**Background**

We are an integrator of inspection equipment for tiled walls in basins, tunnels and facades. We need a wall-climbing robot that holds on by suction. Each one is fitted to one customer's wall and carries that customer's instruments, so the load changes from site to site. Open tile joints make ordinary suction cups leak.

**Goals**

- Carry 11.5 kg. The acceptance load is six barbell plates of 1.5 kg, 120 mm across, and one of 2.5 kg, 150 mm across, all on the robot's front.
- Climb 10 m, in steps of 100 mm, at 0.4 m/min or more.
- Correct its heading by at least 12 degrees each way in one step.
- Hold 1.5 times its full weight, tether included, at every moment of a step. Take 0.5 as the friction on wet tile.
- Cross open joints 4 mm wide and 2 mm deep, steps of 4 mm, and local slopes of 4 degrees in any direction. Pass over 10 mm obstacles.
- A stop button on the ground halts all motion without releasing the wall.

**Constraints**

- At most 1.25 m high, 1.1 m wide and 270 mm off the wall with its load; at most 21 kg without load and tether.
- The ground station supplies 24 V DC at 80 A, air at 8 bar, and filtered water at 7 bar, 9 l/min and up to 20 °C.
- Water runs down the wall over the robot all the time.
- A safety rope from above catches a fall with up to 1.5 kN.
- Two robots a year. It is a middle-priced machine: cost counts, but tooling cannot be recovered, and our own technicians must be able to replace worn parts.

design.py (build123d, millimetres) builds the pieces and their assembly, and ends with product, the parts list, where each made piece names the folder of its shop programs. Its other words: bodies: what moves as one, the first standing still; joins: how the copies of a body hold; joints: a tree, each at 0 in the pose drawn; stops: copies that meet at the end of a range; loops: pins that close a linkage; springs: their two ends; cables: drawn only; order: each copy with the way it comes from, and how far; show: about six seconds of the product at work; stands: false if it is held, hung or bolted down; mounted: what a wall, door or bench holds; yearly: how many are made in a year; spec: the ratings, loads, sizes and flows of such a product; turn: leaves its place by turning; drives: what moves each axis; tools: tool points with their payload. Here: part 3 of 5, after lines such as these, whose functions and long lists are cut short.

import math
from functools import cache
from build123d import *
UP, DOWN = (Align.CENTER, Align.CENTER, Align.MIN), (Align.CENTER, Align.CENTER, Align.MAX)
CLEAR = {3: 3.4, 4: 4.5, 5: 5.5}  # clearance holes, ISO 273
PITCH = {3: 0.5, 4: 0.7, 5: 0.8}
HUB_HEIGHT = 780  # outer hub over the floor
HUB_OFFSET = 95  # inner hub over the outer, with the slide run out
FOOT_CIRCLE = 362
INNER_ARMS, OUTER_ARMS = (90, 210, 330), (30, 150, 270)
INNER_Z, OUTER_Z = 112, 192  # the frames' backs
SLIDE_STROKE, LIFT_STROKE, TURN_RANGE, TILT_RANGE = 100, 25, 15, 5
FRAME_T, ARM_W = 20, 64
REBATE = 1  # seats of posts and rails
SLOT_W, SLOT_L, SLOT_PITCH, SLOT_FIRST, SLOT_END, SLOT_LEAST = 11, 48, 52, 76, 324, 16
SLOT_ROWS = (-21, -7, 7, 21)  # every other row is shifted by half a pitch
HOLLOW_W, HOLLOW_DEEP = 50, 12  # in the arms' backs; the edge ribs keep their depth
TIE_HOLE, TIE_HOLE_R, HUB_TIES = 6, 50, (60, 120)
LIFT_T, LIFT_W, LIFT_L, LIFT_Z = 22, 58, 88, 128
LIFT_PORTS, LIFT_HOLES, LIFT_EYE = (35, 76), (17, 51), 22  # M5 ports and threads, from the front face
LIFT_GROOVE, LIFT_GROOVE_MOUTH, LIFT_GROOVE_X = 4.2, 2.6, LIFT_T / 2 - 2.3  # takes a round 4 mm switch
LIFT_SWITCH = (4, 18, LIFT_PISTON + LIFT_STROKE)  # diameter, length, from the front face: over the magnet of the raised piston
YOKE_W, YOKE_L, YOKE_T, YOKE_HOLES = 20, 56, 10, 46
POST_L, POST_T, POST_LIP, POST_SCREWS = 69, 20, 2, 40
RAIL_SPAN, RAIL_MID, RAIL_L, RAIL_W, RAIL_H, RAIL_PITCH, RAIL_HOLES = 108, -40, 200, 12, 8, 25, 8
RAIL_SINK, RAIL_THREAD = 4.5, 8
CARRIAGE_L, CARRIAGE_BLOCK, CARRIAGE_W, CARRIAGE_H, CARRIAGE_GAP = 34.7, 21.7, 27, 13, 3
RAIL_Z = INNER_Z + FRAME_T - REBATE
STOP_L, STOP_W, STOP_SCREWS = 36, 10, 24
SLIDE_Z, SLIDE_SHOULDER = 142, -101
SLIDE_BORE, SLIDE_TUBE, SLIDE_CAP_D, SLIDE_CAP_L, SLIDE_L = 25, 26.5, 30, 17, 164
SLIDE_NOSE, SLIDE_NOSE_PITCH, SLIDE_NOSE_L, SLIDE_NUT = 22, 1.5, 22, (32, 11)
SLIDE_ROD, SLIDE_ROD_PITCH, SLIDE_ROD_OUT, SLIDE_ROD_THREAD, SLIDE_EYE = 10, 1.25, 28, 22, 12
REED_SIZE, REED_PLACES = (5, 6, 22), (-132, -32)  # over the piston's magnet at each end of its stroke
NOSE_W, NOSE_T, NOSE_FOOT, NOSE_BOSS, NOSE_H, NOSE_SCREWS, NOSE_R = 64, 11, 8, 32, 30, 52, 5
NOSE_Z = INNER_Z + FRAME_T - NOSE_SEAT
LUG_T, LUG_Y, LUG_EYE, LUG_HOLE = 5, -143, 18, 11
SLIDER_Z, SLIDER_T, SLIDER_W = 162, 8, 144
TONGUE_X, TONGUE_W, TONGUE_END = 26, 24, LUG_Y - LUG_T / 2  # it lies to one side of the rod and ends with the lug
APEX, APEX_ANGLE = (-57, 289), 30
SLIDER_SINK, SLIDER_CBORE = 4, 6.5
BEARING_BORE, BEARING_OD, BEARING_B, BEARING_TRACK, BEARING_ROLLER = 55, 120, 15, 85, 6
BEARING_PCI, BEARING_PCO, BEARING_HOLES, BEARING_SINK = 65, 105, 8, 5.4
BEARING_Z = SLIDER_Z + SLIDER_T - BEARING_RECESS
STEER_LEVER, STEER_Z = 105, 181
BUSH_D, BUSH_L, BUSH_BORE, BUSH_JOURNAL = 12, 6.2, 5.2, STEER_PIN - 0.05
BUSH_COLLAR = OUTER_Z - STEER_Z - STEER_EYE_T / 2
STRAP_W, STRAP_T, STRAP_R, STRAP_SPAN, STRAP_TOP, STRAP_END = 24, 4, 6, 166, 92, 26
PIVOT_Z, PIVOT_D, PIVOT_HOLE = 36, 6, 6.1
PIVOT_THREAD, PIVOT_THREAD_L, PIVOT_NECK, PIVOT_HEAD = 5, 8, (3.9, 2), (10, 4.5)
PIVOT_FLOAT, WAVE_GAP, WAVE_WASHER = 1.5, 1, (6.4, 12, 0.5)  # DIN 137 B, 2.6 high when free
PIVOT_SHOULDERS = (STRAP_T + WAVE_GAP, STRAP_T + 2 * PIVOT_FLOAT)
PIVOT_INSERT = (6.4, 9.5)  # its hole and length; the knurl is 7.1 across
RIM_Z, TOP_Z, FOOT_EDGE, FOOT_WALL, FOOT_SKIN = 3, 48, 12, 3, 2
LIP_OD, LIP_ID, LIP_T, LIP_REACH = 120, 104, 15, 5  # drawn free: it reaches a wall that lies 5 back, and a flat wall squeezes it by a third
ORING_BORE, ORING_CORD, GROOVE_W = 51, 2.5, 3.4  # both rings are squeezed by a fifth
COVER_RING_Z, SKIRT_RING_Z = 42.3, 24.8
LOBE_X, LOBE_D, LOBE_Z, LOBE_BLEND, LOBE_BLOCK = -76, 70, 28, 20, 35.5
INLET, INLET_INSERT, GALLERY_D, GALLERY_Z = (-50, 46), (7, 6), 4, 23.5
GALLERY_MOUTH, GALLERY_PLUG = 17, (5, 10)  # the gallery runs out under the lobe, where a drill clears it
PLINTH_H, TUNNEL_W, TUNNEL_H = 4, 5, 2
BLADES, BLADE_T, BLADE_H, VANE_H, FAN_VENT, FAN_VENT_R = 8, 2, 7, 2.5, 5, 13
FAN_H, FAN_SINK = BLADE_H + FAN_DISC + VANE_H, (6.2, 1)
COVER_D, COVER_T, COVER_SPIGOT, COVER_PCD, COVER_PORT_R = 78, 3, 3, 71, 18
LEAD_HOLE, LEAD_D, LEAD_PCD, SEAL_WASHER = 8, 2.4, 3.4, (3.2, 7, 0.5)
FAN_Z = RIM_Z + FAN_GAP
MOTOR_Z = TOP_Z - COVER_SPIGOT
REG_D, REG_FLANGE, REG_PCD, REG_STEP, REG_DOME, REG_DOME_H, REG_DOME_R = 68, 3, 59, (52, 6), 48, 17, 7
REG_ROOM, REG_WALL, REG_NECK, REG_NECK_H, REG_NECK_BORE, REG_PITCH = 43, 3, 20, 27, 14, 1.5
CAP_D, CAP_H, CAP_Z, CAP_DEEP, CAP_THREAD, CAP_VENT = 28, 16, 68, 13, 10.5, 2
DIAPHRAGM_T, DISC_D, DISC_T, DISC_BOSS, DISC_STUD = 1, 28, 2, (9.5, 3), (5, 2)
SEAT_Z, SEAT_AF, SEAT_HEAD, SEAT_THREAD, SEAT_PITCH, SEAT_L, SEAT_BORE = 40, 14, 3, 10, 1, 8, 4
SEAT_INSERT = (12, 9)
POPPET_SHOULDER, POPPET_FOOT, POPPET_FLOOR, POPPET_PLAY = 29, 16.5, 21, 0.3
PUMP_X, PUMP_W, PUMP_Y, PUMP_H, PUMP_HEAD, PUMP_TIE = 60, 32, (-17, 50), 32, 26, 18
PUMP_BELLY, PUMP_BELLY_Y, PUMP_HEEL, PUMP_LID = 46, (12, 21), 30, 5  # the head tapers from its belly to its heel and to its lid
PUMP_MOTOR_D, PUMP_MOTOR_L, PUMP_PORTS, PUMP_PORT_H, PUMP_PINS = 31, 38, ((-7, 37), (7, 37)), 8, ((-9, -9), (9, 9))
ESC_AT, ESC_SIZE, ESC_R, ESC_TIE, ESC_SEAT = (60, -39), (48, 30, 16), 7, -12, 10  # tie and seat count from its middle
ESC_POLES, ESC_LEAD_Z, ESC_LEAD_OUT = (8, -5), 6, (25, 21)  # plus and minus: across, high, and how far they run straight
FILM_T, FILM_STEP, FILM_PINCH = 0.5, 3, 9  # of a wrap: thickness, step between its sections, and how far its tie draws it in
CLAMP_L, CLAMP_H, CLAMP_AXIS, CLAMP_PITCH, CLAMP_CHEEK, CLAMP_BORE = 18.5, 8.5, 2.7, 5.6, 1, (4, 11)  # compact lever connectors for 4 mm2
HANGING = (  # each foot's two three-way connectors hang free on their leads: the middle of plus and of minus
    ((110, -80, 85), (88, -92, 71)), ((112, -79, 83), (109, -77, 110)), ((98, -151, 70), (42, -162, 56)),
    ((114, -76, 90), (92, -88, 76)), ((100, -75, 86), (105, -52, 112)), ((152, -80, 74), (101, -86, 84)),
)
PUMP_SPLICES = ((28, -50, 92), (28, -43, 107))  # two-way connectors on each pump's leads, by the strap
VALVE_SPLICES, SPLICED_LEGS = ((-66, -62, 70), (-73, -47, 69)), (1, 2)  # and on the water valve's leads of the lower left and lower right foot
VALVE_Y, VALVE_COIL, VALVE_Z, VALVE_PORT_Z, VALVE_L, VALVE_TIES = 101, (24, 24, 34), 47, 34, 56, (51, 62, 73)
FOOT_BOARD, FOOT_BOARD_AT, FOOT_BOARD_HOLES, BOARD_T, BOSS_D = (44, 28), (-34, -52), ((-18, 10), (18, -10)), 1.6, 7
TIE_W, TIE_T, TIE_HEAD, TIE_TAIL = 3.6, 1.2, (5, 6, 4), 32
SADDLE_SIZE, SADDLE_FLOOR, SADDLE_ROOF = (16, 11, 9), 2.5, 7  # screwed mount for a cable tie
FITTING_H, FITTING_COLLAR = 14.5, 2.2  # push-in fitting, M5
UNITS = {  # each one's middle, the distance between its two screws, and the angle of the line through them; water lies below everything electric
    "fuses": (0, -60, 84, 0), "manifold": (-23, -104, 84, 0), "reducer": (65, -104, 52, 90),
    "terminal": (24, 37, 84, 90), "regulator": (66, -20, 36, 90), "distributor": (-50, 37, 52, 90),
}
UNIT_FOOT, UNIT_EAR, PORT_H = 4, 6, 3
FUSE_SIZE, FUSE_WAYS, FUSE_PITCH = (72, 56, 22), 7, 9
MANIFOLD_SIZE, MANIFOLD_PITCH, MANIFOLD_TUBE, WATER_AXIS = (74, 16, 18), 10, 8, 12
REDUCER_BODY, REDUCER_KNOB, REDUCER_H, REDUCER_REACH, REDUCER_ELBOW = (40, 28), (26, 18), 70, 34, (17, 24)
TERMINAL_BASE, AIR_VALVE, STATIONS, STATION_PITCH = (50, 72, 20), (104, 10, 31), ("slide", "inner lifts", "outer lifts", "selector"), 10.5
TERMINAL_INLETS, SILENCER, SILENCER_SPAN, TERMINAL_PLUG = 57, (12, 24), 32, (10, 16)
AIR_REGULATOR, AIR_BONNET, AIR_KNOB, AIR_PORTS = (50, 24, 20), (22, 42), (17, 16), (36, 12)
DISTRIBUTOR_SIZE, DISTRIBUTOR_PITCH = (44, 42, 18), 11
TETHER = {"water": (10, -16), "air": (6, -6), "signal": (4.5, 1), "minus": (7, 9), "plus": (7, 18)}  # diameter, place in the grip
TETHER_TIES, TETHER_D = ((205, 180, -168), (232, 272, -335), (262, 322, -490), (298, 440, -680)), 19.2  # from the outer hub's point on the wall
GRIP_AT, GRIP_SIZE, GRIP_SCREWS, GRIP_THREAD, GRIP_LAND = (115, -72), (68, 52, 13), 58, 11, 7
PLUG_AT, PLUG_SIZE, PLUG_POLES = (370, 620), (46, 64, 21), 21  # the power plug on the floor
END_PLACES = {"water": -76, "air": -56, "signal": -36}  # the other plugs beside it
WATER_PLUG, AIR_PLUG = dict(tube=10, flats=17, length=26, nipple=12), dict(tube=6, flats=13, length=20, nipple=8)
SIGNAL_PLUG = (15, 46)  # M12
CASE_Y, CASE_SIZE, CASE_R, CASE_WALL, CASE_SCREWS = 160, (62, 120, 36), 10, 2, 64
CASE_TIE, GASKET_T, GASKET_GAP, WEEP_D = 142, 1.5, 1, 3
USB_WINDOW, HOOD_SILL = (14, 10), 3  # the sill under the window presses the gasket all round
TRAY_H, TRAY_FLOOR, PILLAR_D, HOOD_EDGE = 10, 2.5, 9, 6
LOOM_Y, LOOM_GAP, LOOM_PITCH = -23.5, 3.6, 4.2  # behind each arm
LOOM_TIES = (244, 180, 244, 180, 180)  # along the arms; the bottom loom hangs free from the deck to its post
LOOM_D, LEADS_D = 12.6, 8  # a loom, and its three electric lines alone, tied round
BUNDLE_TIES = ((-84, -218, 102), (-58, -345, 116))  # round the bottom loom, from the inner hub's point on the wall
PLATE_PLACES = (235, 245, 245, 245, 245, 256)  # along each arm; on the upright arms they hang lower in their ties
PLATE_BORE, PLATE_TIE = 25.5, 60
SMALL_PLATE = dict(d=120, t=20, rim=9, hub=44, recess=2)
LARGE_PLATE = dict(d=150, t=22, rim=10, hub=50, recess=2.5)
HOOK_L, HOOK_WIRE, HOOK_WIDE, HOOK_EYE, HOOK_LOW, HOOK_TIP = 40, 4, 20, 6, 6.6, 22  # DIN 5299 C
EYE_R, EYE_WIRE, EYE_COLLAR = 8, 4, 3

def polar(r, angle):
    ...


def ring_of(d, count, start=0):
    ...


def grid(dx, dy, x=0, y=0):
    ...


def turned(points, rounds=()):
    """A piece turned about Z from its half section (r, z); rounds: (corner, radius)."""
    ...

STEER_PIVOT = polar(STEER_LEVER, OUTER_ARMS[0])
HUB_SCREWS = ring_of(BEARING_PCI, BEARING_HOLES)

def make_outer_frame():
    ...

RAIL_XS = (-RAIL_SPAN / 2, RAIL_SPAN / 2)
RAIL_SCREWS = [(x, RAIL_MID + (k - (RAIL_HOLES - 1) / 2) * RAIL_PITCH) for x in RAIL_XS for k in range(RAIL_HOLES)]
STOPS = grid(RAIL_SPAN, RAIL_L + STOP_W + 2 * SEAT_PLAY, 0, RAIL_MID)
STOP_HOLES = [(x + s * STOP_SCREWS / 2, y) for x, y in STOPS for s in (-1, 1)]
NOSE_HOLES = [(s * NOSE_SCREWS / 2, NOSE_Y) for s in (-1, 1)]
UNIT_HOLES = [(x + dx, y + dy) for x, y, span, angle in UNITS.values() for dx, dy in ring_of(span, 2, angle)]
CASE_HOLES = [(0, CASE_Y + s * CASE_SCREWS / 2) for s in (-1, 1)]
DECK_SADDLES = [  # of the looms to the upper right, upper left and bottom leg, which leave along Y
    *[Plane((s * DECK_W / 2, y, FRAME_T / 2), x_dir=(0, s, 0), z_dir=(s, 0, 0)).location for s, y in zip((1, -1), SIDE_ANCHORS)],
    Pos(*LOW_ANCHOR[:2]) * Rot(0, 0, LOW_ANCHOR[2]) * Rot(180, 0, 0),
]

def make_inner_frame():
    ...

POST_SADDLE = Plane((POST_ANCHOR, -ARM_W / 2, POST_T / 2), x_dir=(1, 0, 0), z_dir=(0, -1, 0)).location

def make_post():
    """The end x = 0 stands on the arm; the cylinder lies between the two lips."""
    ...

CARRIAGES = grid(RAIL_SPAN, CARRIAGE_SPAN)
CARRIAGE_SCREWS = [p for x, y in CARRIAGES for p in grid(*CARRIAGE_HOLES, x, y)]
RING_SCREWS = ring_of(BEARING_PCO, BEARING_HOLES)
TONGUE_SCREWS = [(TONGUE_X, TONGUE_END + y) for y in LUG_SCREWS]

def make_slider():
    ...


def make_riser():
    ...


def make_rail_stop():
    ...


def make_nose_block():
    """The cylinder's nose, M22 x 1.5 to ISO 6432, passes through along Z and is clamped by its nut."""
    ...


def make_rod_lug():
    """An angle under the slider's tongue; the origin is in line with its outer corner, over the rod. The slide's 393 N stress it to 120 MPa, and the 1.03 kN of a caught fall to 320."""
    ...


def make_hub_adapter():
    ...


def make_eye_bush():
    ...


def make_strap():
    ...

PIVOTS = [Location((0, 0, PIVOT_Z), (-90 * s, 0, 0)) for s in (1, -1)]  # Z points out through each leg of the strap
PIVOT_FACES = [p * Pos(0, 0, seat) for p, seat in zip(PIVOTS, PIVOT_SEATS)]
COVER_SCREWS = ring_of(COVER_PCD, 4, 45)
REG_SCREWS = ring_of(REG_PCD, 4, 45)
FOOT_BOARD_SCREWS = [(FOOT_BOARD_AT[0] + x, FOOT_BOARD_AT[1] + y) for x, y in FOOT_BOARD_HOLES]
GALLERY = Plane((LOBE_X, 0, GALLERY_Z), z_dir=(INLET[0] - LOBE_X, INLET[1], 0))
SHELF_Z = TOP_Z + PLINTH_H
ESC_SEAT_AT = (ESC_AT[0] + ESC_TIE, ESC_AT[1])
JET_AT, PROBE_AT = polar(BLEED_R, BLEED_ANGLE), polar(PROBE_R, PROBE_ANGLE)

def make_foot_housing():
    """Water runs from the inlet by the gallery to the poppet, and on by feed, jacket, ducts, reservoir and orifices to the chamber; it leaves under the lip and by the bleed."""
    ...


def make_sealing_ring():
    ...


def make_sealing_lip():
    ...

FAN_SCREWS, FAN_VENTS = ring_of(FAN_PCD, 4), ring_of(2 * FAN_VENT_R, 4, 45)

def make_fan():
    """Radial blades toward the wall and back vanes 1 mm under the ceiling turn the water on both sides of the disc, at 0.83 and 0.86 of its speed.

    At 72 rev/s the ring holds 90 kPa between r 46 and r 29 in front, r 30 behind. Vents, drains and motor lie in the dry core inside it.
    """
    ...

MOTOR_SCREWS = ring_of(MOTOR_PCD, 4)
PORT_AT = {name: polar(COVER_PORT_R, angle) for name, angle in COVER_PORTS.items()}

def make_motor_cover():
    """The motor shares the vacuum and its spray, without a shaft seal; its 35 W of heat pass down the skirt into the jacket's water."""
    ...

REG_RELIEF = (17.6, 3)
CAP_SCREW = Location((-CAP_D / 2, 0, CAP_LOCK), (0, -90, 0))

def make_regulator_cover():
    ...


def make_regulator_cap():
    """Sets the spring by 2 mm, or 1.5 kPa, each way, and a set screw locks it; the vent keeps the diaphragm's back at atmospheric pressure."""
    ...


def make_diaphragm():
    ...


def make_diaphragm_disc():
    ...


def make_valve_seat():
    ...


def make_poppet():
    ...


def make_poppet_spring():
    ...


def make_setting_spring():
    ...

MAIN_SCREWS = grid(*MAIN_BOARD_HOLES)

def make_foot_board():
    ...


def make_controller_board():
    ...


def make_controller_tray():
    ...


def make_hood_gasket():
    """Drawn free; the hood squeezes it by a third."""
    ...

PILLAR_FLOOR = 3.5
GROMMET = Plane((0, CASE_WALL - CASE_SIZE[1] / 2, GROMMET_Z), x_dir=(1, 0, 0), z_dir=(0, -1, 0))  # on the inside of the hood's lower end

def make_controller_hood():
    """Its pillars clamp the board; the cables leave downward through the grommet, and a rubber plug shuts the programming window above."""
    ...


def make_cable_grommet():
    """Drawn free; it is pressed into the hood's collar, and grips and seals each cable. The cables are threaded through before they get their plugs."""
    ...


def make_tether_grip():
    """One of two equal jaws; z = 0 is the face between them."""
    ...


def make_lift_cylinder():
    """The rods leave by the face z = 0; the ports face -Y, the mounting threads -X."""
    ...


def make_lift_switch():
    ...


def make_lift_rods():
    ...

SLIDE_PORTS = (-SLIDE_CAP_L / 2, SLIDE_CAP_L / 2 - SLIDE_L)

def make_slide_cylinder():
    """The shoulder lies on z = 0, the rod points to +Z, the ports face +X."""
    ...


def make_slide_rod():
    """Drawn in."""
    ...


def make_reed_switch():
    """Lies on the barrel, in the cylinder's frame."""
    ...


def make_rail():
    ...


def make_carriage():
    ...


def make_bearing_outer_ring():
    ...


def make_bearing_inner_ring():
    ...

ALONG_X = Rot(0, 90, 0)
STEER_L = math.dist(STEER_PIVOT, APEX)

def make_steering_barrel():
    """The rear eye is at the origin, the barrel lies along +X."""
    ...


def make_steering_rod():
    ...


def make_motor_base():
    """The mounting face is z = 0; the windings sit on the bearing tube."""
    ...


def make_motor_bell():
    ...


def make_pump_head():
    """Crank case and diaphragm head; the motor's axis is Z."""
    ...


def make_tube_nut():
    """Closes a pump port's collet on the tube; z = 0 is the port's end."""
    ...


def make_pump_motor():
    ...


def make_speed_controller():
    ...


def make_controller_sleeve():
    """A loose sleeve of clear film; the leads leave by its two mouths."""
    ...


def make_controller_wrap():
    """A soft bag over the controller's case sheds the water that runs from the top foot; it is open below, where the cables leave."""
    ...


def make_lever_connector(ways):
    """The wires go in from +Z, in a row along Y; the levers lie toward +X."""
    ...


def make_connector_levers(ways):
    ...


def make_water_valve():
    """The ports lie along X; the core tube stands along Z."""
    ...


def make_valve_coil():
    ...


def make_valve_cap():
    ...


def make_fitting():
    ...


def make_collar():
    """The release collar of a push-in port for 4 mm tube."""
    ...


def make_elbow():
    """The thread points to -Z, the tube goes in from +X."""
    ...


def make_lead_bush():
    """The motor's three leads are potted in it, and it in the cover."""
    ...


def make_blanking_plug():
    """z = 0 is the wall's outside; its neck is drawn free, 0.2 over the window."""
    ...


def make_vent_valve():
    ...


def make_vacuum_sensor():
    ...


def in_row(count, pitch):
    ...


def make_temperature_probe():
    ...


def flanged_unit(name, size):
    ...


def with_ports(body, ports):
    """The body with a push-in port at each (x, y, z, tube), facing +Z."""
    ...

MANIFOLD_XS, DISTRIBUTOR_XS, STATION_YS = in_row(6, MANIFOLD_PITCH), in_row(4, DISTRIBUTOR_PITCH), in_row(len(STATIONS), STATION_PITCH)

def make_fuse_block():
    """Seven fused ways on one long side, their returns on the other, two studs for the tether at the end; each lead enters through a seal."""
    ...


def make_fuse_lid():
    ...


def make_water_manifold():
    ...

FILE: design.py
def make_water_reducer():
    """The tether's tube comes from +Y into the elbow; the outlet faces +X."""
    (d, h), (knob_d, knob_h), (elbow_d, elbow_l) = REDUCER_BODY, REDUCER_KNOB, REDUCER_ELBOW
    neck = REDUCER_H - knob_h
    with BuildPart() as reducer:
        add(flanged_unit("reducer", (d + 2, elbow_d + 3, 2 * WATER_AXIS)))
        add(turned([(0, 0), (d / 2, 0), (d / 2, h), (knob_d / 2 - 2, h + 10), (knob_d / 2 - 2, neck), (knob_d / 2, neck), (knob_d / 2 - 1, REDUCER_H), (0, REDUCER_H)]))
        with Locations(Pos(0, 0, WATER_AXIS) * ALONG_X):
            Cylinder(MANIFOLD_TUBE / 2 + 3, 2 * REDUCER_REACH)
            with Locations((0, 0, REDUCER_REACH)):
                Cylinder(MANIFOLD_TUBE / 2 + 0.1, 16, align=DOWN, mode=Mode.SUBTRACT)
        with Locations(Location((-REDUCER_REACH, elbow_l, WATER_AXIS), (-90, 0, 0))):
            Cylinder(elbow_d / 2, elbow_l + elbow_d / 2, align=DOWN)
            Cylinder(TETHER["water"][0] / 2 + 0.1, 18, align=DOWN, mode=Mode.SUBTRACT)
    return reducer.part


def make_valve_terminal():
    """Four 10 mm valves lie across the base, ports on top. Each end feeds one pressure zone and has its two throttling silencers: -Y the slide's, +Y the lifts'."""
    (w, _, h), (_, wide, high) = TERMINAL_BASE, AIR_VALVE
    with BuildPart() as terminal:
        add(flanged_unit("terminal", TERMINAL_BASE))
        with Locations(*[(0, y, h) for y in STATION_YS]):
            Box(*AIR_VALVE, align=UP)
            with Locations(*[(x, 0, high) for x in in_row(2, w)]):
                Box(1, wide, 2, mode=Mode.SUBTRACT)  # joints of the solenoids
        with Locations(*[(x, y, h) for x, y in grid(SILENCER_SPAN, TERMINAL_INLETS)]):
            Cylinder(SILENCER[0] / 2, SILENCER[1], align=UP)
        with Locations(Pos(w / 2, TERMINAL_INLETS / 2, h / 2) * ALONG_X):
            Cylinder(TERMINAL_PLUG[0] / 2, TERMINAL_PLUG[1], align=UP)
    ports = [(x, y, h + high, 4) for name, y in zip(STATIONS, STATION_YS) for x in in_row(3 if name == "selector" else 2, STATION_PITCH)]
    return with_ports(terminal.part, ports + [(0, y, h, 4) for y in in_row(2, TERMINAL_INLETS)])


def make_air_regulator():
    """At -X the inlet and its branch, at +X two regulated outlets."""
    with BuildPart() as regulator:
        add(flanged_unit("regulator", AIR_REGULATOR))
        Cylinder(AIR_BONNET[0] / 2, AIR_BONNET[1], align=UP)
        Cylinder(AIR_KNOB[0] / 2, AIR_BONNET[1] + AIR_KNOB[1], align=UP)
        chamfer(regulator.edges().group_by(Axis.Z)[-1], 1)
    return with_ports(regulator.part, [(x, y, AIR_REGULATOR[2], tube) for (x, y), tube in zip(grid(*AIR_PORTS), (TETHER["air"][0], 4, 4, 4))])


def make_air_distributor():
    """Each row is one gallery, with its inlet at -X."""
    return with_ports(flanged_unit("distributor", DISTRIBUTOR_SIZE), [(x, y, DISTRIBUTOR_SIZE[2], 4) for x in DISTRIBUTOR_XS for y in STATION_YS])


def make_tie_saddle():
    """The tie runs through it along X, over the screw's head."""
    with BuildPart() as saddle:
        Box(*SADDLE_SIZE, align=UP)
        fillet(saddle.edges().filter_by(Axis.Z), 1.5)
        with Locations((0, 0, SADDLE_SIZE[2])):
            CounterBoreHole(CLEAR[4] / 2, 4, SADDLE_SIZE[2] - SADDLE_FLOOR)
        with Locations((0, 0, SADDLE_ROOF)):
            Box(SADDLE_SIZE[0], TUNNEL_W, TUNNEL_H, align=DOWN, mode=Mode.SUBTRACT)
    return saddle.part


def barbell_plate(d, t, rim, hub, recess):
    r, bore = d / 2, PLATE_BORE / 2
    face = [(bore, 1), (bore + 1, 0), (hub / 2, 0), (hub / 2 + recess, recess), (r - rim - recess, recess), (r - rim, 0), (r, 0)]
    return turned(face + [(x, t - z) for x, z in face[::-1]], [((r, 0), 2.5), ((r, t), 2.5)])


def make_small_plate():
    return barbell_plate(**SMALL_PLATE)


def make_large_plate():
    return barbell_plate(**LARGE_PLATE)


def cable_tie(inside, head, way, tail=0, barrel=0, shoulders=0):
    """A tie drawn tight round the corners `inside`, the upper two rounded to `shoulders`, and a barrel at the origin, in the plane XY; its head sits at `head` and points `way` degrees."""
    with BuildPart() as tie:
        with BuildSketch() as loop:
            Polygon(*inside, align=None)
            if shoulders:
                fillet(loop.vertices().group_by(Axis.Y)[-1], shoulders)
            if barrel:
                Circle(barrel / 2)
            held = loop.sketch_local
            offset(amount=TIE_T, kind=Kind.ARC)
            add(held, mode=Mode.SUBTRACT)
        extrude(amount=TIE_W / 2, both=True)
        with Locations(Location((*head, 0), (0, 0, way)) * Pos(TIE_T / 2, 0)):
            Box(TIE_HEAD[2], TIE_HEAD[0], TIE_HEAD[1], align=(Align.MIN, Align.CENTER, Align.CENTER))
            if tail:
                Box(tail, TIE_T, TIE_W - 1, align=(Align.MIN, Align.CENTER, Align.CENTER))
    return tie.part


def box_tie(x0, x1, y0, y1, shoulders=0):
    return cable_tie([(x0, y0), (x1, y0), (x1, y1), (x0, y1)], ((x0 + x1) / 2, y1), 90, shoulders=shoulders)


def make_plate_tie():
    """Through the plate's bore and a slot, under the arm, and back over the rim."""
    bore, rim, top = 11.2, SMALL_PLATE["d"] / 2, SMALL_PLATE["t"]
    edge = (ARM_W / 2 + TIE_W / 2 * math.cos(math.radians(PLATE_TIE))) / math.sin(math.radians(PLATE_TIE))
    rib, hollow = ((y - TIE_W / 2 * math.cos(math.radians(PLATE_TIE))) / math.sin(math.radians(PLATE_TIE)) for y in (SLOT_ROWS[2] + SLOT_W / 2, HOLLOW_W / 2))
    return cable_tie([(bore, 0), (rib, HOLLOW_DEEP - FRAME_T), (hollow, -FRAME_T), (edge, -FRAME_T), (rim, 0), (rim, top), (bore, top)], (rim, 4), 0, TIE_TAIL)


HUB_PLATE_LIFT = 5 - LARGE_PLATE["recess"]  # its web lies on the heads of the hub screws


def make_hub_tie():
    """Through the plate's bore, out behind it to a hole in the frame, and back over the rim."""
    bore, rim, top, hole = PLATE_BORE / 2 - 0.2, LARGE_PLATE["d"] / 2, HUB_PLATE_LIFT + LARGE_PLATE["t"], TIE_HOLE_R + 1
    edge = (ARM_W / 2 + TIE_W / 2 * math.cos(math.radians(30))) / math.sin(math.radians(30))
    return cable_tie([(bore, HUB_PLATE_LIFT), (hole, HUB_PLATE_LIFT), (hole, -FRAME_T), (edge, -FRAME_T), (rim, HUB_PLATE_LIFT), (rim, top), (bore, top)], (rim, 7), 0)


def make_pump_tie():
    side = [(PUMP_W / 2, TUNNEL_H - PLINTH_H), (PUMP_BELLY / 2, 0), (PUMP_BELLY / 2, PUMP_H)]
    return cable_tie(side + [(-x, y) for x, y in side[::-1]], (PUMP_BELLY / 2, TIE_HEAD[0]), 0)


def make_sleeve_tie():
    return box_tie(-ESC_SIZE[1] / 2, ESC_SIZE[1] / 2, TUNNEL_H - PLINTH_H, ESC_SIZE[2], ESC_R)


def make_valve_tie():
    return box_tie(-STRAP_W / 2, STRAP_W / 2, STRAP_SPAN / 2 - STRAP_T, VALVE_Y + VALVE_COIL[1] / 2)


def make_switch_tie():
    r, top, half = SLIDE_TUBE / 2, SLIDE_TUBE / 2 + REED_SIZE[0], REED_SIZE[1] / 2
    leaves = math.degrees(math.atan2(half, top) + math.acos(r / math.hypot(top, half)))
    return cable_tie([polar(r, -leaves), (top, -half), (top, half), polar(r, leaves)], (top, 0), 0, barrel=SLIDE_TUBE)


def make_loom_tie():
    """Through the edge slot, round the rib and the lines behind it; y = 0 is the arm's back."""
    slot, low = SLOT_ROWS[0] - SLOT_W / 2, -LOOM_GAP - 1.5 * LOOM_PITCH - 0.2
    inner, outer = LOOM_Y + 1.5 * LOOM_PITCH + 0.2, -ARM_W / 2
    return cable_tie([(outer, low), (inner, low), (inner, 0), (slot, FRAME_T), (outer, FRAME_T)], (outer, low / 2), 180)


def make_case_tie():
    """Round the wrapped controller and the top arm; y = 0 is the arm's back."""
    w, _, h = CASE_SIZE
    side = [(w / 2 + FILM_T, h + FILM_T), (w / 2 + FILM_T, h / 2), (ARM_W / 2, 0), (ARM_W / 2, -FRAME_T)]
    return cable_tie(side + [(-x, y) for x, y in side[::-1]], (-ARM_W / 2, -FRAME_T / 2), 180, shoulders=HOOD_EDGE + FILM_T)


def make_tether_tie():
    return cable_tie(ring_of(TETHER_D / 2, 3), (TETHER_D / 2, 0), 0, barrel=TETHER_D)


def make_bundle_tie():
    return cable_tie(ring_of(LOOM_D / 2, 3), (LOOM_D / 2, 0), 0, barrel=LOOM_D)


def saddle_tie(d):
    """Through a saddle and round the bundle that lies on it, at the origin."""
    r, half, top = d / 2, SADDLE_SIZE[0] / 2, -d / 2
    leaves = math.degrees(math.atan2(top, half) + math.acos(r / math.hypot(top, half)))
    side = [(half, top + SADDLE_ROOF - SADDLE_SIZE[2]), (half, top), polar(r, leaves)]
    return cable_tie(side + [(-x, y) for x, y in side[::-1]], (0, r), 90, barrel=d)


def make_anchor_tie():
    return saddle_tie(LOOM_D)


def make_lead_tie():
    return saddle_tie(LEADS_D)


def make_tether_plug():
    """The two leads come in along +Y; the latch on top hooks over the supply's socket."""
    w, l, h = PLUG_SIZE
    with BuildPart() as plug:
        Box(w, l, h, align=(Align.CENTER, Align.MIN, Align.MIN))
        fillet(plug.edges().filter_by(Axis.Y), 3)
        with Locations(*[(x, 0, h / 2) for x in in_row(2, PLUG_POLES)]):
            with Locations((0, l)):
                Box(PLUG_POLES - 3, l / 2, h - 6, mode=Mode.SUBTRACT)
            with Locations(Rot(-90, 0, 0)):
                Cylinder(TETHER["plus"][0] / 2 + 0.1, 12, align=UP, mode=Mode.SUBTRACT)
        with BuildSketch(Plane.YZ):
            with Locations((l, h)):
                Polygon((-30, 0), (-26, 0), (-26, 3), (6, 3), (6, 1), (12, 5), (-44, 5), (-44, 3), (-30, 3), align=None)
        extrude(amount=6, both=True)
    return plug.part


def coupling_plug(tube, flats, length, nipple):
    """The tube goes in along +Z; the balls of the supply's socket lock in the nipple's groove."""
    r = nipple / 2
    with BuildPart() as plug:
        with BuildSketch():
            RegularPolygon(flats / 2, 6, major_radius=False)
        extrude(amount=length)
        with Locations((0, 0, length)):
            add(turned([(0, 0), (r, 0), (r, 5), (r - 1, 6), (r - 1, 8), (r, 9), (r, 11), (r - 1, 12), (r - 1, 17), (0, 17)]))
        Hole(0.3 * nipple)
        Cylinder(tube / 2 + 0.1, 16, align=UP, mode=Mode.SUBTRACT)
    return plug.part


def make_water_plug():
    return coupling_plug(**WATER_PLUG)


def make_air_plug():
    return coupling_plug(**AIR_PLUG)


def make_signal_plug():
    """The cable goes in along +Z; the knurled ring carries the M12 x 1 thread of IEC 61076-2-101."""
    r, l, bore = SIGNAL_PLUG[0] / 2, SIGNAL_PLUG[1], TETHER["signal"][0] / 2 + 0.1
    return turned([(bore, 0), (4, 0), (r - 1, 12), (r - 1, l - 17), (r, l - 17), (r, l - 9), (6, l - 9), (6, l), (4.5, l), (4.5, l - 8), (0, l - 8), (0, 12), (bore, 12)])


def make_eye_screw():
    with BuildPart() as eye:
        add(turned([*shank(5, 7), (5.5, 0), (5.5, 1.5), (3, EYE_COLLAR + 0.5), (0, EYE_COLLAR + 0.5)]))
        with Locations(Location((0, 0, EYE_COLLAR + EYE_R), (90, 0, 0))):
            Torus(EYE_R, EYE_WIRE / 2, rotation=(0, 0, 90))
    return eye.part


def make_snap_hook():
    """Keeps the slack safety rope off the top foot, and carries no fall. It hangs by its narrow end, at the origin."""
    small, big = (HOOK_EYE + HOOK_WIRE) / 2, (HOOK_WIDE - HOOK_WIRE) / 2
    high = HOOK_L - 1.5 * HOOK_WIRE - big
    turn = 180 + 2 * math.degrees(math.atan2(big - small, high - HOOK_EYE / 2))
    with BuildPart() as hook:
        with BuildLine(Plane.XZ):
            Line((small, HOOK_TIP), (small, high))
            top = CenterArc((small - big, high), big, 0, turn)
            end = CenterArc((0, HOOK_EYE / 2), small, turn, 360 - turn)
            Line(top @ 1, end @ 0)
            Line(end @ 1, (small, HOOK_LOW))
        with BuildSketch(Plane((small, 0, HOOK_LOW))):
            Circle(HOOK_WIRE / 2)
        sweep()
    return hook.part


def make_hook_gate():
    with BuildPart() as gate:
        with Locations(((HOOK_EYE + HOOK_WIRE) / 2, 0, HOOK_LOW)):
            Cylinder(HOOK_WIRE / 2 + 0.2, HOOK_TIP - HOOK_LOW, align=UP)
    return gate.part


# ---------------------------------------------------------------- fasteners

CAP_HEADS = {3: (5.5, 3, 2.5), 4: (7, 4, 3), 5: (8.5, 5, 4)}  # ISO 4762: diameter, height, key
BUTTON_HEADS = {3: (5.7, 1.65, 2), 4: (7.6, 2.2, 2.5), 5: (9.5, 2.75, 3)}  # ISO 7380


def socket_screw(section, top, key, deep):
    with BuildPart() as screw:
        add(turned(section))
        with BuildSketch(Plane.XY.offset(top)):
            RegularPolygon(key / 2, 6, major_radius=False)
        extrude(amount=-deep, mode=Mode.SUBTRACT)
    return screw.part


def shank(size, length):
    c = 0.12 * size
    return [(0, -length), (size / 2 - c, -length), (size / 2, c - length), (size / 2, 0)]


@cache
def make_cap_screw(size, length):
    d, k, key = CAP_HEADS[size]
    return socket_screw([*shank(size, length), (d / 2, 0), (d / 2, 0.9 * k), (0.45 * d, k), (0, k)], k, key, 0.55 * k)


@cache
def make_button_screw(size, length):
    d, k, key = BUTTON_HEADS[size]
    return socket_screw([*shank(size, length), (d / 2, 0), (d / 2, 0.15 * k), (0.43 * d, 0.5 * k), (0.62 * key, k), (0, k)], k, key, 0.6 * k)

@cache
def make_tapping_screw(length):
    with BuildPart() as screw:
        add(turned([(0, -length), (0.3, -length), (1.45, 2.3 - length), (1.45, 0), (2.75, 0), (2.75, 1.4), (1.8, 2.4), (0, 2.4)]))
        with Locations((0, 0, 2.4), Location((0, 0, 2.4), (0, 0, 90))):
            Box(3, 0.7, 1.3, align=DOWN, mode=Mode.SUBTRACT)
    return screw.part


def make_set_screw():
    """M3 x 4, with its brass tip."""
    return socket_screw([(0, -4), (0.7, -4), (0.7, -3.3), (1.2, -3.3), (1.5, -3), (1.5, -0.3), (1.2, 0), (0, 0)], 0, 1.5, 1.2)


def make_pivot_screw(shoulder):
    (neck_d, neck_l), (head_d, head_h) = PIVOT_NECK, PIVOT_HEAD
    top = shoulder + head_h
    return socket_screw([*shank(PIVOT_THREAD, PIVOT_THREAD_L)[:-1], (PIVOT_THREAD / 2, -neck_l), (neck_d / 2, -neck_l), (neck_d / 2, 0), (PIVOT_D / 2, 0), (PIVOT_D / 2, shoulder),
                         (head_d / 2, shoulder), (head_d / 2, top - 0.4), (head_d / 2 - 0.4, top), (0, top)], top, 3, 2.5)


def make_wave_washer():
    """Three waves, as fitted."""
    bore, outside, thick = WAVE_WASHER
    wave = (WAVE_GAP - thick) / 2
    rims = [Edge.make_spline([(*polar(d / 2, a), wave + wave * polar(1, 3 * a)[0]) for a in range(0, 360, 10)], periodic=True) for d in (bore, outside)]
    with BuildPart() as washer:
        extrude(Face.make_surface_from_curves(*rims), thick, dir=(0, 0, 1))
    return washer.part


@cache
def make_insert(size, outside, length):
    return turned([(size / 2, 0), (outside / 2, 0), (outside / 2, -length), (size / 2, -length)])


def make_gallery_plug():
    (d, length), c = GALLERY_PLUG, 0.3
    return turned([(0, 0), (d / 2 - c, 0), (d / 2, c), (d / 2, length - c), (d / 2 - c, length), (0, length)])


@cache
def make_washer(bore, outside, thick):
    return turned([(bore / 2, 0), (outside / 2, 0), (outside / 2, thick), (bore / 2, thick)])


@cache
def make_nut(size, flats, height):
    with BuildPart() as nut:
        with BuildSketch():
            RegularPolygon(flats / 2, 6, major_radius=False)
        extrude(amount=height)
        Hole(size / 2)
    return nut.part


def make_lock_nut():
    """ISO 7040 M5."""
    with BuildPart() as nut:
        add(make_nut(5, 8, 4.7))
        add(turned([(2.5, 4.7), (3.75, 4.7), (3.2, 6.2), (2.5, 6.2)]))
    return nut.part


@cache
def make_o_ring():
    with BuildPart() as ring:
        Torus((ORING_BORE + ORING_CORD) / 2, ORING_CORD / 2)
    return ring.part


# ---------------------------------------------------------------- places

OUTER = Plane((0, 0, HUB_HEIGHT), x_dir=(0, 1, 0), z_dir=(1, 0, 0)).location  # also the slider's
INNER = OUTER * Pos(0, HUB_OFFSET)
FLIP = Rot(0, 180, 0)
ARMS = [INNER * Rot(0, 0, a) for a in INNER_ARMS] + [OUTER * Rot(0, 0, a) for a in OUTER_ARMS]
LEGS = [arm * Pos(FOOT_CIRCLE, 0) for arm in ARMS]
FRONTS = [INNER_Z + FRAME_T] * 3 + [OUTER_Z + FRAME_T] * 3
BEHIND = INNER * Pos(0, 0, INNER_Z) * FLIP  # on the inner frame's back
CASE = BEHIND * Pos(0, CASE_Y)
UNIT_AT = {name: BEHIND * Pos(-x, y) for name, (x, y, _, _) in UNITS.items()}
SLIDE = INNER * Location((0, SLIDE_SHOULDER, SLIDE_Z), (90, 0, 0))
STEER = OUTER * Pos(*STEER_PIVOT, STEER_Z) * Rot(0, 0, math.degrees(math.atan2(APEX[1] - STEER_PIVOT[1], APEX[0] - STEER_PIVOT[0])))
GRIP = INNER * Pos(*GRIP_AT, INNER_Z + FRAME_T + GRIP_SIZE[2])
EYE = LEGS[0] * Location((0, LIFT_W / 2, LIFT_Z + LIFT_EYE), (-90, 0, 0))
HOOK = LEGS[0] * Plane((EYE_WIRE / 2 - EYE_R + 0.1, LIFT_W / 2 + EYE_COLLAR + EYE_R, LIFT_Z + LIFT_EYE), x_dir=(0, 0, 1), z_dir=(-1, 0, 0)).location
POST_ROOT = -LIFT_T / 2 - POST_T
POSTS = [leg * Plane((POST_ROOT, 0, z), x_dir=(0, 0, way), z_dir=(1, 0, 0)).location for leg, (z, way) in zip(LEGS, [(RAIL_Z, 1)] * 3 + [(OUTER_Z + REBATE, -1)] * 3)]
ELBOWS = [SLIDE * Location((SLIDE_CAP_D / 2, 0, z), (0, 90, 0)) * Rot(0, 0, turn) for z, turn in zip(SLIDE_PORTS, (0, 180))]
REEDS = [SLIDE * Location((0, 0, z), (0, 0, 180)) for z in REED_PLACES]
PLATES = [arm * Pos(s, 0, z) for arm, s, z in zip(ARMS, PLATE_PLACES, FRONTS)]
TIE_TURNS = [PLATE_TIE if math.sin(math.radians(a)) > 0 else 180 - PLATE_TIE for a in INNER_ARMS + OUTER_ARMS]  # the plates hang from their ties
STANDING = Rot(90, 0, 0)
LIFT_FITTINGS = [Location((0, -LIFT_W / 2, LIFT_Z + z), (90, 0, 0)) for z in LIFT_PORTS]
FOOT_FITTINGS = [Pos(*PORT_AT["pump"], TOP_Z + COVER_T), Pos(*INLET, TOP_Z)]
VALVE_PORTS = [Location((s * VALVE_L / 2, VALVE_Y, VALVE_PORT_Z), (0, 90 * s, 0)) for s in (1, -1)]
REG_Z = TOP_Z + DIAPHRAGM_T
PLUG = Pos(*PLUG_AT) * Rot(0, 0, -20)
END_HEIGHTS = {"water": WATER_PLUG["flats"] / 2, "air": AIR_PLUG["flats"] / 2, "signal": SIGNAL_PLUG[0] / 2, "minus": PLUG_SIZE[2] / 2, "plus": PLUG_SIZE[2] / 2}
ENDS = {name: PLUG * Location((x, 0, END_HEIGHTS[name]), (-90, 0, 0)) for name, x in {**END_PLACES, "minus": -PLUG_POLES / 2, "plus": PLUG_POLES / 2}.items()}
HANG = [Vector(x, y, HUB_HEIGHT + z) for x, y, z in TETHER_TIES]
BUNDLES = [Plane(spot, x_dir=Vector(0, 0, 1).cross(b - a).cross(b - a), z_dir=b - a).location for spot, a, b in zip(HANG, [GRIP.position, *HANG], [*HANG[1:], PLUG.position])]
LOOMS = [arm * Pos(s, 0, z - FRAME_T) * Rot(0, 0, 90) * STANDING for arm, s, z in zip(ARMS, LOOM_TIES, FRONTS)]
SADDLES = [INNER * Pos(0, 0, INNER_Z) * place for place in DECK_SADDLES] + [POSTS[5] * POST_SADDLE]
ANCHORS = [saddle * Location((0, 0, SADDLE_SIZE[2] + d / 2), (0, 0, 180)) * STANDING for saddle, d in zip(SADDLES, [LOOM_D] * 3 + [LEADS_D])]  # the lines run along Z
SWAG = [ANCHORS[2].position, *[(INNER * Pos(*spot)).position for spot in BUNDLE_TIES], ANCHORS[3].position]
BANDS = [Plane(spot, x_dir=Vector(-1, 0, 0).cross(b - a), z_dir=b - a).location for a, spot, b in zip(SWAG, SWAG[1:], SWAG[2:])]


def on_leads(middle, facing, *roots):
    """A connector points away from the `roots` that its leads come from, and turns its levers toward `facing`."""
    heading = sum(((Vector(middle) - root).normalized() for root in roots), Vector()).normalized()
    return Plane(Vector(middle) - heading * CLAMP_L / 2, x_dir=heading.cross(Vector(facing)).cross(heading), z_dir=-heading).location


ESC_ENDS = [Vector(ESC_AT[0] + ESC_SIZE[0] / 2, ESC_AT[1] + y, SHELF_Z + ESC_LEAD_Z) for y in ESC_POLES]
ESC_KNEES = [end + (out, 0, 0) for end, out in zip(ESC_ENDS, ESC_LEAD_OUT)]
FEED_KNEES, BOARD_KNEES = ((34, -56, 81), (30, -60, 81)), ((30, -65, 74), (26, -68, 78))  # where plus and minus come out from under the strap
CLAMPS = [[on_leads(middle, (0, 0, 1), *roots) for middle, *roots in zip(pair, ESC_KNEES, FEED_KNEES)] for pair in HANGING]
PUMP_CLAMPS = [on_leads(middle, (2, 0, 1), Vector(middle) + (1, 8, 0)) for middle in PUMP_SPLICES]
VALVE_CLAMPS = [on_leads(middle, (0, 0, 1), Vector(middle) + (1, 0, 0)) for middle in VALVE_SPLICES]
THREE_WAYS = [leg * clamp for leg, pair in zip(LEGS, CLAMPS) for clamp in pair]
TWO_WAYS = [leg * clamp for leg in LEGS for clamp in PUMP_CLAMPS] + [LEGS[k] * clamp for k in SPLICED_LEGS for clamp in VALVE_CLAMPS]


def at(base, points, z, turn=Location()):
    return [base * Pos(x, y, z) * turn for x, y in points]


def on_legs(piece, *places):
    """Copies for all six legs, leg by leg."""
    return [leg * place * piece for leg in LEGS for place in places]


def copies(piece, places):
    return [place * piece for place in places]


if __name__ == "__main__":
    here, lobe = Location(), Pos(LOBE_X, 0)
    assembly = Compound(children=[
        INNER * Pos(0, 0, INNER_Z) * make_inner_frame(),  # Inner frame-1
        *copies(make_rail(), at(INNER, [(x, RAIL_MID) for x in RAIL_XS], RAIL_Z)),  # Rail
        *copies(make_cap_screw(3, 10), at(INNER, RAIL_SCREWS, RAIL_Z + RAIL_H - RAIL_SINK)),  # Rail screw
        *copies(make_rail_stop(), at(INNER, STOPS, INNER_Z + FRAME_T)),  # Rail stop
        *copies(make_button_screw(4, 16), at(INNER, STOP_HOLES, INNER_Z + FRAME_T + STOP_W)),  # Stop screw
        SLIDE * make_nose_block(),  # Nose block-1
        *copies(make_cap_screw(4, 16), at(INNER, NOSE_HOLES, NOSE_Z + NOSE_FOOT)),  # Nose screw
        SLIDE * make_slide_cylinder(),  # Slide cylinder-1
        SLIDE * Pos(0, 0, SLIDE_STROKE) * make_slide_rod(),  # Slide rod-1
        SLIDE * Pos(0, 0, NOSE_T) * make_nut(SLIDE_NOSE, *SLIDE_NUT),  # Nose nut-1
        *copies(make_elbow(), ELBOWS),  # Elbow
        *copies(make_reed_switch(), REEDS),  # Reed switch
        *copies(make_switch_tie(), REEDS),  # Switch tie
        UNIT_AT["fuses"] * make_fuse_block(),  # Fuse block-1
        UNIT_AT["fuses"] * Pos(0, 0, FUSE_SIZE[2]) * make_fuse_lid(),  # Fuse lid-1
        UNIT_AT["manifold"] * make_water_manifold(),  # Water manifold-1
        UNIT_AT["reducer"] * make_water_reducer(),  # Water reducer-1
        UNIT_AT["terminal"] * make_valve_terminal(),  # Valve terminal-1
        UNIT_AT["regulator"] * make_air_regulator(),  # Air regulator-1
        UNIT_AT["distributor"] * make_air_distributor(),  # Air distributor-1
        *copies(make_cap_screw(4, 12), at(INNER, UNIT_HOLES, INNER_Z - UNIT_FOOT, FLIP)),  # Unit screw
        CASE * make_controller_tray(),  # Controller tray-1
        *copies(make_button_screw(4, 10), at(BEHIND, CASE_HOLES, TRAY_FLOOR)),  # Tray screw
        CASE * Pos(0, 0, TRAY_H) * make_controller_board(),  # Controller board-1
        CASE * Pos(0, 0, TRAY_H) * make_hood_gasket(),  # Hood gasket-1
        CASE * make_controller_hood(),  # Controller hood-1
        CASE * GROMMET.location * make_cable_grommet(),  # Cable grommet-1
        CASE * Location((0, CASE_SIZE[1] / 2, TRAY_H + HOOD_SILL + USB_WINDOW[1] / 2), (-90, 0, 0)) * make_blanking_plug(),  # Blanking plug-1
        *copies(make_tapping_screw(13), at(CASE, MAIN_SCREWS, TRAY_H + BOARD_T + PILLAR_FLOOR)),  # Hood screw
        CASE * make_controller_wrap(),  # Controller wrap-1
        BEHIND * Pos(0, CASE_TIE) * STANDING * make_case_tie(),  # Case tie-1
        *copies(make_tether_grip(), [GRIP * Rot(180, 0, 0), GRIP]),  # Tether grip
        *copies(make_cap_screw(4, 35), at(GRIP, [(s * GRIP_SCREWS / 2, 0) for s in (-1, 1)], GRIP_SIZE[2])),  # Grip screw

        *copies(make_carriage(), at(OUTER, CARRIAGES, RAIL_Z)),  # Carriage
        *copies(make_riser(), at(OUTER, [(x, 0) for x in RAIL_XS], RAIL_Z + CARRIAGE_H)),  # Riser
        OUTER * Pos(0, 0, SLIDER_Z) * make_slider(),  # Slider-1
        *copies(make_button_screw(3, 25), at(OUTER, CARRIAGE_SCREWS, SLIDER_Z + SLIDER_T - SLIDER_SINK)),  # Carriage screw
        OUTER * Pos(0, TONGUE_END, SLIDER_Z) * make_rod_lug(),  # Rod lug-1
        *copies(make_button_screw(4, 10), at(OUTER, TONGUE_SCREWS, SLIDER_Z - LUG_T, FLIP)),  # Lug screw
        *copies(make_nut(SLIDE_ROD, 17, 5), [OUTER * Location((0, LUG_Y + s * LUG_T / 2, SLIDE_Z), (-90 * s, 0, 0)) for s in (1, -1)]),  # Rod nut
        OUTER * Pos(0, 0, BEARING_Z) * make_bearing_outer_ring(),  # Bearing outer ring-1
        OUTER * Pos(0, 0, BEARING_Z) * make_bearing_inner_ring(),  # Bearing inner ring-1
        *copies(make_cap_screw(5, 16), at(OUTER, RING_SCREWS, BEARING_Z + BEARING_B - BEARING_SINK)),  # Ring screw
        OUTER * Pos(0, 0, BEARING_Z + BEARING_B) * make_hub_adapter(),  # Hub adapter-1
        OUTER * Pos(0, 0, OUTER_Z) * make_outer_frame(),  # Outer frame-1
        *copies(make_cap_screw(5, 40), at(OUTER, HUB_SCREWS, OUTER_Z + FRAME_T)),  # Hub screw

        STEER * make_steering_barrel(),  # Steering barrel-1
        STEER * Pos(STEER_L, 0) * make_steering_rod(),  # Steering rod-1
        *copies(make_eye_bush(), [OUTER * Pos(*STEER_PIVOT, OUTER_Z) * FLIP, OUTER * Pos(*APEX, SLIDER_Z + SLIDER_T)]),  # Eye bush
        *copies(make_washer(5.3, 10, 1), [OUTER * Pos(*STEER_PIVOT, OUTER_Z - BUSH_COLLAR - BUSH_L) * FLIP, OUTER * Pos(*APEX, SLIDER_Z + SLIDER_T + BUSH_COLLAR + BUSH_L)]),  # Eye washer
        OUTER * Pos(*STEER_PIVOT, OUTER_Z - BUSH_COLLAR - BUSH_L - 1) * FLIP * make_button_screw(5, 45),  # Barrel screw-1
        OUTER * Pos(*STEER_PIVOT, OUTER_Z + FRAME_T) * make_lock_nut(),  # Barrel nut-1
        OUTER * Pos(*APEX, SLIDER_Z + SLIDER_T + BUSH_COLLAR + BUSH_L + 1) * make_button_screw(5, 30),  # Apex screw-1
        OUTER * Pos(*APEX, SLIDER_Z) * FLIP * make_lock_nut(),  # Apex nut-1

        *copies(make_post(), POSTS),  # Post
        *copies(make_button_screw(5, 30), [post * Location((REBATE - FRAME_T, s * POST_SCREWS / 2, POST_T / 2), (0, -90, 0)) for post in POSTS for s in (-1, 1)]),  # Post screw
        *on_legs(make_lift_cylinder(), Pos(0, 0, LIFT_Z)),  # Lift cylinder
        *on_legs(make_lift_rods(), Pos(0, 0, LIFT_Z)),  # Lift rods
        *on_legs(make_lift_switch(), Pos(LIFT_GROOVE_X, 0, LIFT_Z + LIFT_SWITCH[2])),  # Lift switch
        *on_legs(make_button_screw(5, 30), *[Location((POST_ROOT, 0, LIFT_Z + z), (0, -90, 0)) for z in LIFT_HOLES]),  # Cylinder screw
        *on_legs(make_fitting(), *LIFT_FITTINGS, *FOOT_FITTINGS),  # Fitting
        *on_legs(make_collar(), *LIFT_FITTINGS, *FOOT_FITTINGS),  # Fitting collar
        *on_legs(make_strap(), here),  # Strap
        *on_legs(make_cap_screw(4, 12), *at(here, [(0, s * YOKE_HOLES / 2) for s in (-1, 1)], STRAP_TOP - STRAP_T, FLIP)),  # Strap screw
        *on_legs(make_water_valve(), Pos(0, VALVE_Y)),  # Water valve
        *on_legs(make_valve_coil(), Pos(0, VALVE_Y)),  # Valve coil
        *on_legs(make_valve_cap(), Pos(0, VALVE_Y, VALVE_Z + VALVE_COIL[2])),  # Valve cap
        *on_legs(make_collar(), *[p * Pos(0, 0, -FITTING_H) for p in VALVE_PORTS]),  # Valve collar
        *on_legs(make_valve_tie(), *[Pos(0, 0, z) for z in VALVE_TIES]),  # Valve tie

        *on_legs(make_foot_housing(), here),  # Foot housing
        *on_legs(make_sealing_ring(), here),  # Sealing ring
        *on_legs(make_sealing_lip(), Pos(0, 0, -LIP_REACH)),  # Sealing lip
        *on_legs(make_insert(PIVOT_THREAD, *PIVOT_INSERT), *PIVOT_FACES),  # Pivot insert
        *on_legs(make_pivot_screw(PIVOT_SHOULDERS[0]), PIVOT_FACES[0]),  # Locating screw
        *on_legs(make_pivot_screw(PIVOT_SHOULDERS[1]), PIVOT_FACES[1]),  # Pivot screw
        *on_legs(make_wave_washer(), PIVOTS[0] * Pos(0, 0, STRAP_SPAN / 2)),  # Wave washer
        *on_legs(make_insert(3, 4, 6), *at(here, COVER_SCREWS, TOP_Z)),  # Cover insert
        *on_legs(make_insert(5, *INLET_INSERT), Pos(*INLET, TOP_Z)),  # Inlet insert
        *on_legs(make_insert(SEAT_THREAD, *SEAT_INSERT), lobe * Pos(0, 0, SEAT_Z)),  # Seat insert
        *on_legs(make_gallery_plug(), GALLERY.offset(-GALLERY_MOUTH).location),  # Gallery plug
        *on_legs(make_o_ring(), Pos(0, 0, COVER_RING_Z)),  # Cover ring
        *on_legs(make_o_ring(), Pos(0, 0, SKIRT_RING_Z)),  # Skirt ring
        *on_legs(make_motor_cover(), Pos(0, 0, TOP_Z)),  # Motor cover
        *on_legs(make_cap_screw(3, 8), *at(here, COVER_SCREWS, TOP_Z + COVER_T)),  # Cover screw
        *on_legs(make_motor_base(), Pos(0, 0, MOTOR_Z) * FLIP),  # Motor stator
        *on_legs(make_motor_bell(), Pos(0, 0, MOTOR_Z) * FLIP),  # Motor bell
        *on_legs(make_washer(*SEAL_WASHER), *at(here, MOTOR_SCREWS, TOP_Z + COVER_T)),  # Sealing washer
        *on_legs(make_cap_screw(3, 10), *at(here, MOTOR_SCREWS, TOP_Z + COVER_T + SEAL_WASHER[2])),  # Motor screw
        *on_legs(make_fan(), Pos(0, 0, FAN_Z)),  # Fan
        *on_legs(make_button_screw(3, 10), *at(here, FAN_SCREWS, FAN_Z + BLADE_H + FAN_SINK[1], FLIP)),  # Fan screw
        *on_legs(make_vacuum_sensor(), Pos(*PORT_AT["sensor"], TOP_Z + COVER_T)),  # Vacuum sensor
        *on_legs(make_temperature_probe(), Pos(*PROBE_AT, TOP_Z)),  # Temperature probe
        *on_legs(make_vent_valve(), Pos(*PORT_AT["vent"], TOP_Z + COVER_T)),  # Vent valve
        *on_legs(make_lead_bush(), Pos(*PORT_AT["leads"], TOP_Z + COVER_T)),  # Lead bush
        *on_legs(make_poppet_spring(), lobe * Pos(0, 0, POPPET_FLOOR)),  # Poppet spring
        *on_legs(make_poppet(), lobe),  # Poppet
        *on_legs(make_valve_seat(), lobe * Pos(0, 0, SEAT_Z)),  # Valve seat
        *on_legs(make_diaphragm(), lobe * Pos(0, 0, TOP_Z)),  # Diaphragm
        *on_legs(make_diaphragm_disc(), lobe * Pos(0, 0, REG_Z)),  # Diaphragm disc
        *on_legs(make_setting_spring(), lobe * Pos(0, 0, REG_Z + DISC_T)),  # Setting spring
        *on_legs(make_regulator_cover(), lobe * Pos(0, 0, REG_Z)),  # Regulator cover
        *on_legs(make_tapping_screw(13), *at(lobe, REG_SCREWS, REG_Z + REG_FLANGE)),  # Regulator screw
        *on_legs(make_regulator_cap(), lobe * Pos(0, 0, CAP_Z)),  # Regulator cap
        *on_legs(make_set_screw(), lobe * Pos(0, 0, CAP_Z) * CAP_SCREW),  # Cap lock
        *on_legs(make_pump_head(), Pos(PUMP_X, 0, SHELF_Z)),  # Pump head
        *on_legs(make_pump_motor(), Pos(PUMP_X, 0, SHELF_Z + PUMP_H)),  # Pump motor
        *on_legs(make_tube_nut(), *at(Pos(PUMP_X, 0), PUMP_PORTS, SHELF_Z + PUMP_H + PUMP_PORT_H)),  # Tube nut
        *on_legs(make_pump_tie(), Pos(PUMP_X, PUMP_TIE, SHELF_Z) * STANDING),  # Pump tie
        *on_legs(make_speed_controller(), Pos(*ESC_AT, SHELF_Z)),  # Speed controller
        *on_legs(make_controller_sleeve(), Pos(*ESC_AT, SHELF_Z)),  # Controller sleeve
        *on_legs(make_sleeve_tie(), Pos(*ESC_SEAT_AT, SHELF_Z) * Rot(0, 0, 90) * STANDING),  # Sleeve tie
        *copies(make_lever_connector(3), THREE_WAYS),  # Lever connector
        *copies(make_connector_levers(3), THREE_WAYS),  # Connector levers
        *copies(make_lever_connector(2), TWO_WAYS),  # Splice connector
        *copies(make_connector_levers(2), TWO_WAYS),  # Splice levers
        *on_legs(make_foot_board(), Pos(*FOOT_BOARD_AT, SHELF_Z)),  # Foot board
        *on_legs(make_tapping_screw(9.5), *at(here, FOOT_BOARD_SCREWS, SHELF_Z + BOARD_T)),  # Board screw

        *copies(make_loom_tie(), LOOMS),  # Loom tie
        *copies(make_tie_saddle(), SADDLES),  # Tie saddle
        *copies(make_button_screw(4, 10), [saddle * Pos(0, 0, SADDLE_FLOOR) for saddle in SADDLES]),  # Saddle screw
        *copies(make_anchor_tie(), ANCHORS[:3]),  # Anchor tie
        ANCHORS[3] * make_lead_tie(),  # Lead tie-1
        *copies(make_bundle_tie(), BANDS),  # Bundle tie
        *copies(make_tether_tie(), BUNDLES),  # Tether tie
        PLUG * make_tether_plug(),  # Tether plug-1
        ENDS["water"] * make_water_plug(),  # Water plug-1
        ENDS["air"] * make_air_plug(),  # Air plug-1
        ENDS["signal"] * make_signal_plug(),  # Signal plug-1
        EYE * make_eye_screw(),  # Eye screw-1
        HOOK * make_snap_hook(),  # Snap hook-1
        HOOK * make_hook_gate(),  # Hook gate-1
        *copies(make_small_plate(), PLATES),  # Small plate
        OUTER * Pos(0, 0, OUTER_Z + FRAME_T + HUB_PLATE_LIFT) * make_large_plate(),  # Large plate-1
        *copies(make_plate_tie(), [plate * Rot(0, 0, s * turn) * STANDING for plate, turn in zip(PLATES, TIE_TURNS) for s in (-1, 1)]),  # Plate tie
        *copies(make_hub_tie(), [OUTER * Pos(0, 0, OUTER_Z + FRAME_T) * Rot(0, 0, a) * STANDING for a in HUB_TIES]),  # Hub tie
    ])


# ---------------------------------------------------------------- product

def made(folder, material, finish, **more):
    return {"folder": folder, "material": material, "finish": finish, **more}


def bought(name, material, finish, grams, *threads, **more):
    return {"bought": name, "material": material, "finish": finish, "grams": grams, **({"threads": list(threads)} if threads else {}), **more}


def thread(d, start, end, male=False, pitch=None):
    return {"male": male, "d": d, "pitch": pitch or PITCH[d], "from": list(start), "to": list(end)}

def stainless(name):
    return {"bought": name, "material": "stainless steel 304", "finish": "stainless steel"}


def tie(length, finish, grams):
    return bought(f"cable tie 3.6 x {length}, nylon, 180 N", "pa66", finish, grams, flexible=True)


ALLOY, STEEL, BLACK = "aluminium 6061-T6", "structural steel S355", "black anodised"
RAIL_UNIT = "profile rail and carriage miniature 12, standard, 200 long, 2.84 kN"
SLIDE_UNIT = "round air cylinder ISO 6432, bore 25, stroke 100, 393 N at 8 bar, 10 bar at most"
LIFT_UNIT = "twin-rod air cylinder 16 x 25, 241 N at 6 bar"
BEARING_UNIT = "bolted crossed roller bearing 55 x 120 x 15, static 29.5 kN"
STEER_UNIT = "pen-type electric linear actuator 24 V 12 W, 188 N, 15 mm/s, stroke 100, self-locking, with potentiometer and end switches set 56 apart"  # they cut its motor just past each end of the turn
MOTOR_UNIT = "waterproof brushless outrunner motor 4010, 370 KV, shaft 4, 24 V 22 A, stator and magnets coated, sealed stainless bearings"
PUMP_UNIT = "diaphragm vacuum pump for air and water, 24 V 10 W, -90 kPa, compression ports for 4 mm tube"
VALVE_UNIT = "water solenoid valve 2/2, 24 V 4 W, closed at rest, push-in ports for 4 mm tube"
ESC_UNIT = "brushless speed controller 24 V 40 A, in clear sleeve"
FITTING_UNIT = "push-in pneumatic fitting M5, 4 mm tube, straight, 10 bar"
CLAMP_UNIT = "lever connector, three ways, 4 mm2, 32 A"
SPLICE_UNIT = "lever connector, two ways, 4 mm2, 32 A"
FUSE_UNIT = "splash-proof blade fuse box 32 V 150 A with lid and return bar, six fuses 20 A and one 5 A"
HOOK_UNIT = "carabiner hook 40 x 4 with sprung gate, zinc plated, 45 kg"
PIVOT_MALE = thread(PIVOT_THREAD, (0, 0, -PIVOT_NECK[1]), (0, 0, -PIVOT_THREAD_L), True)

PIECES = {
    "Inner frame": made("inner_frame", ALLOY, BLACK),
    "Outer frame": made("outer_frame", ALLOY, BLACK),
    "Slider": made("slider", ALLOY, BLACK),
    "Post": made("post", ALLOY, BLACK),
    "Riser": made("riser", ALLOY, BLACK),
    "Rail stop": made("rail_stop", ALLOY, "aluminium"),
    "Nose block": made("nose_block", ALLOY, BLACK),
    "Rod lug": made("rod_lug", STEEL, "blackened steel"),  # zinc plated and passivated black
    "Hub adapter": made("hub_adapter", ALLOY, "aluminium"),
    "Eye bush": made("eye_bush", "phosphor bronze", "bronze"),
    "Strap": made("strap", STEEL, "zinc steel"),
    "Foot housing": made("foot_housing", "PA12", "white plastic"),
    "Sealing ring": made("sealing_ring", "foam", "light grey foam"),  # closed-cell nitrile
    "Sealing lip": made("sealing_lip", "foam", "light grey foam"),  # soft closed-cell nitrile
    "Fan": made("fan", ALLOY, "aluminium"),
    "Motor cover": made("motor_cover", ALLOY, BLACK),
    "Regulator cover": made("regulator_cover", ALLOY, "brass", threads=[thread(REG_NECK, (0, 0, REG_NECK_H), (0, 0, REG_DOME_H + REG_RELIEF[1]), True, REG_PITCH)]),
    "Regulator cap": made("regulator_cap", ALLOY, BLACK, threads=[thread(REG_NECK, (0, 0, 0), (0, 0, CAP_THREAD), pitch=REG_PITCH)]),
    "Diaphragm": made("diaphragm", "rubber NBR", "black rubber"),
    "Diaphragm disc": made("diaphragm_disc", ALLOY, "aluminium"),
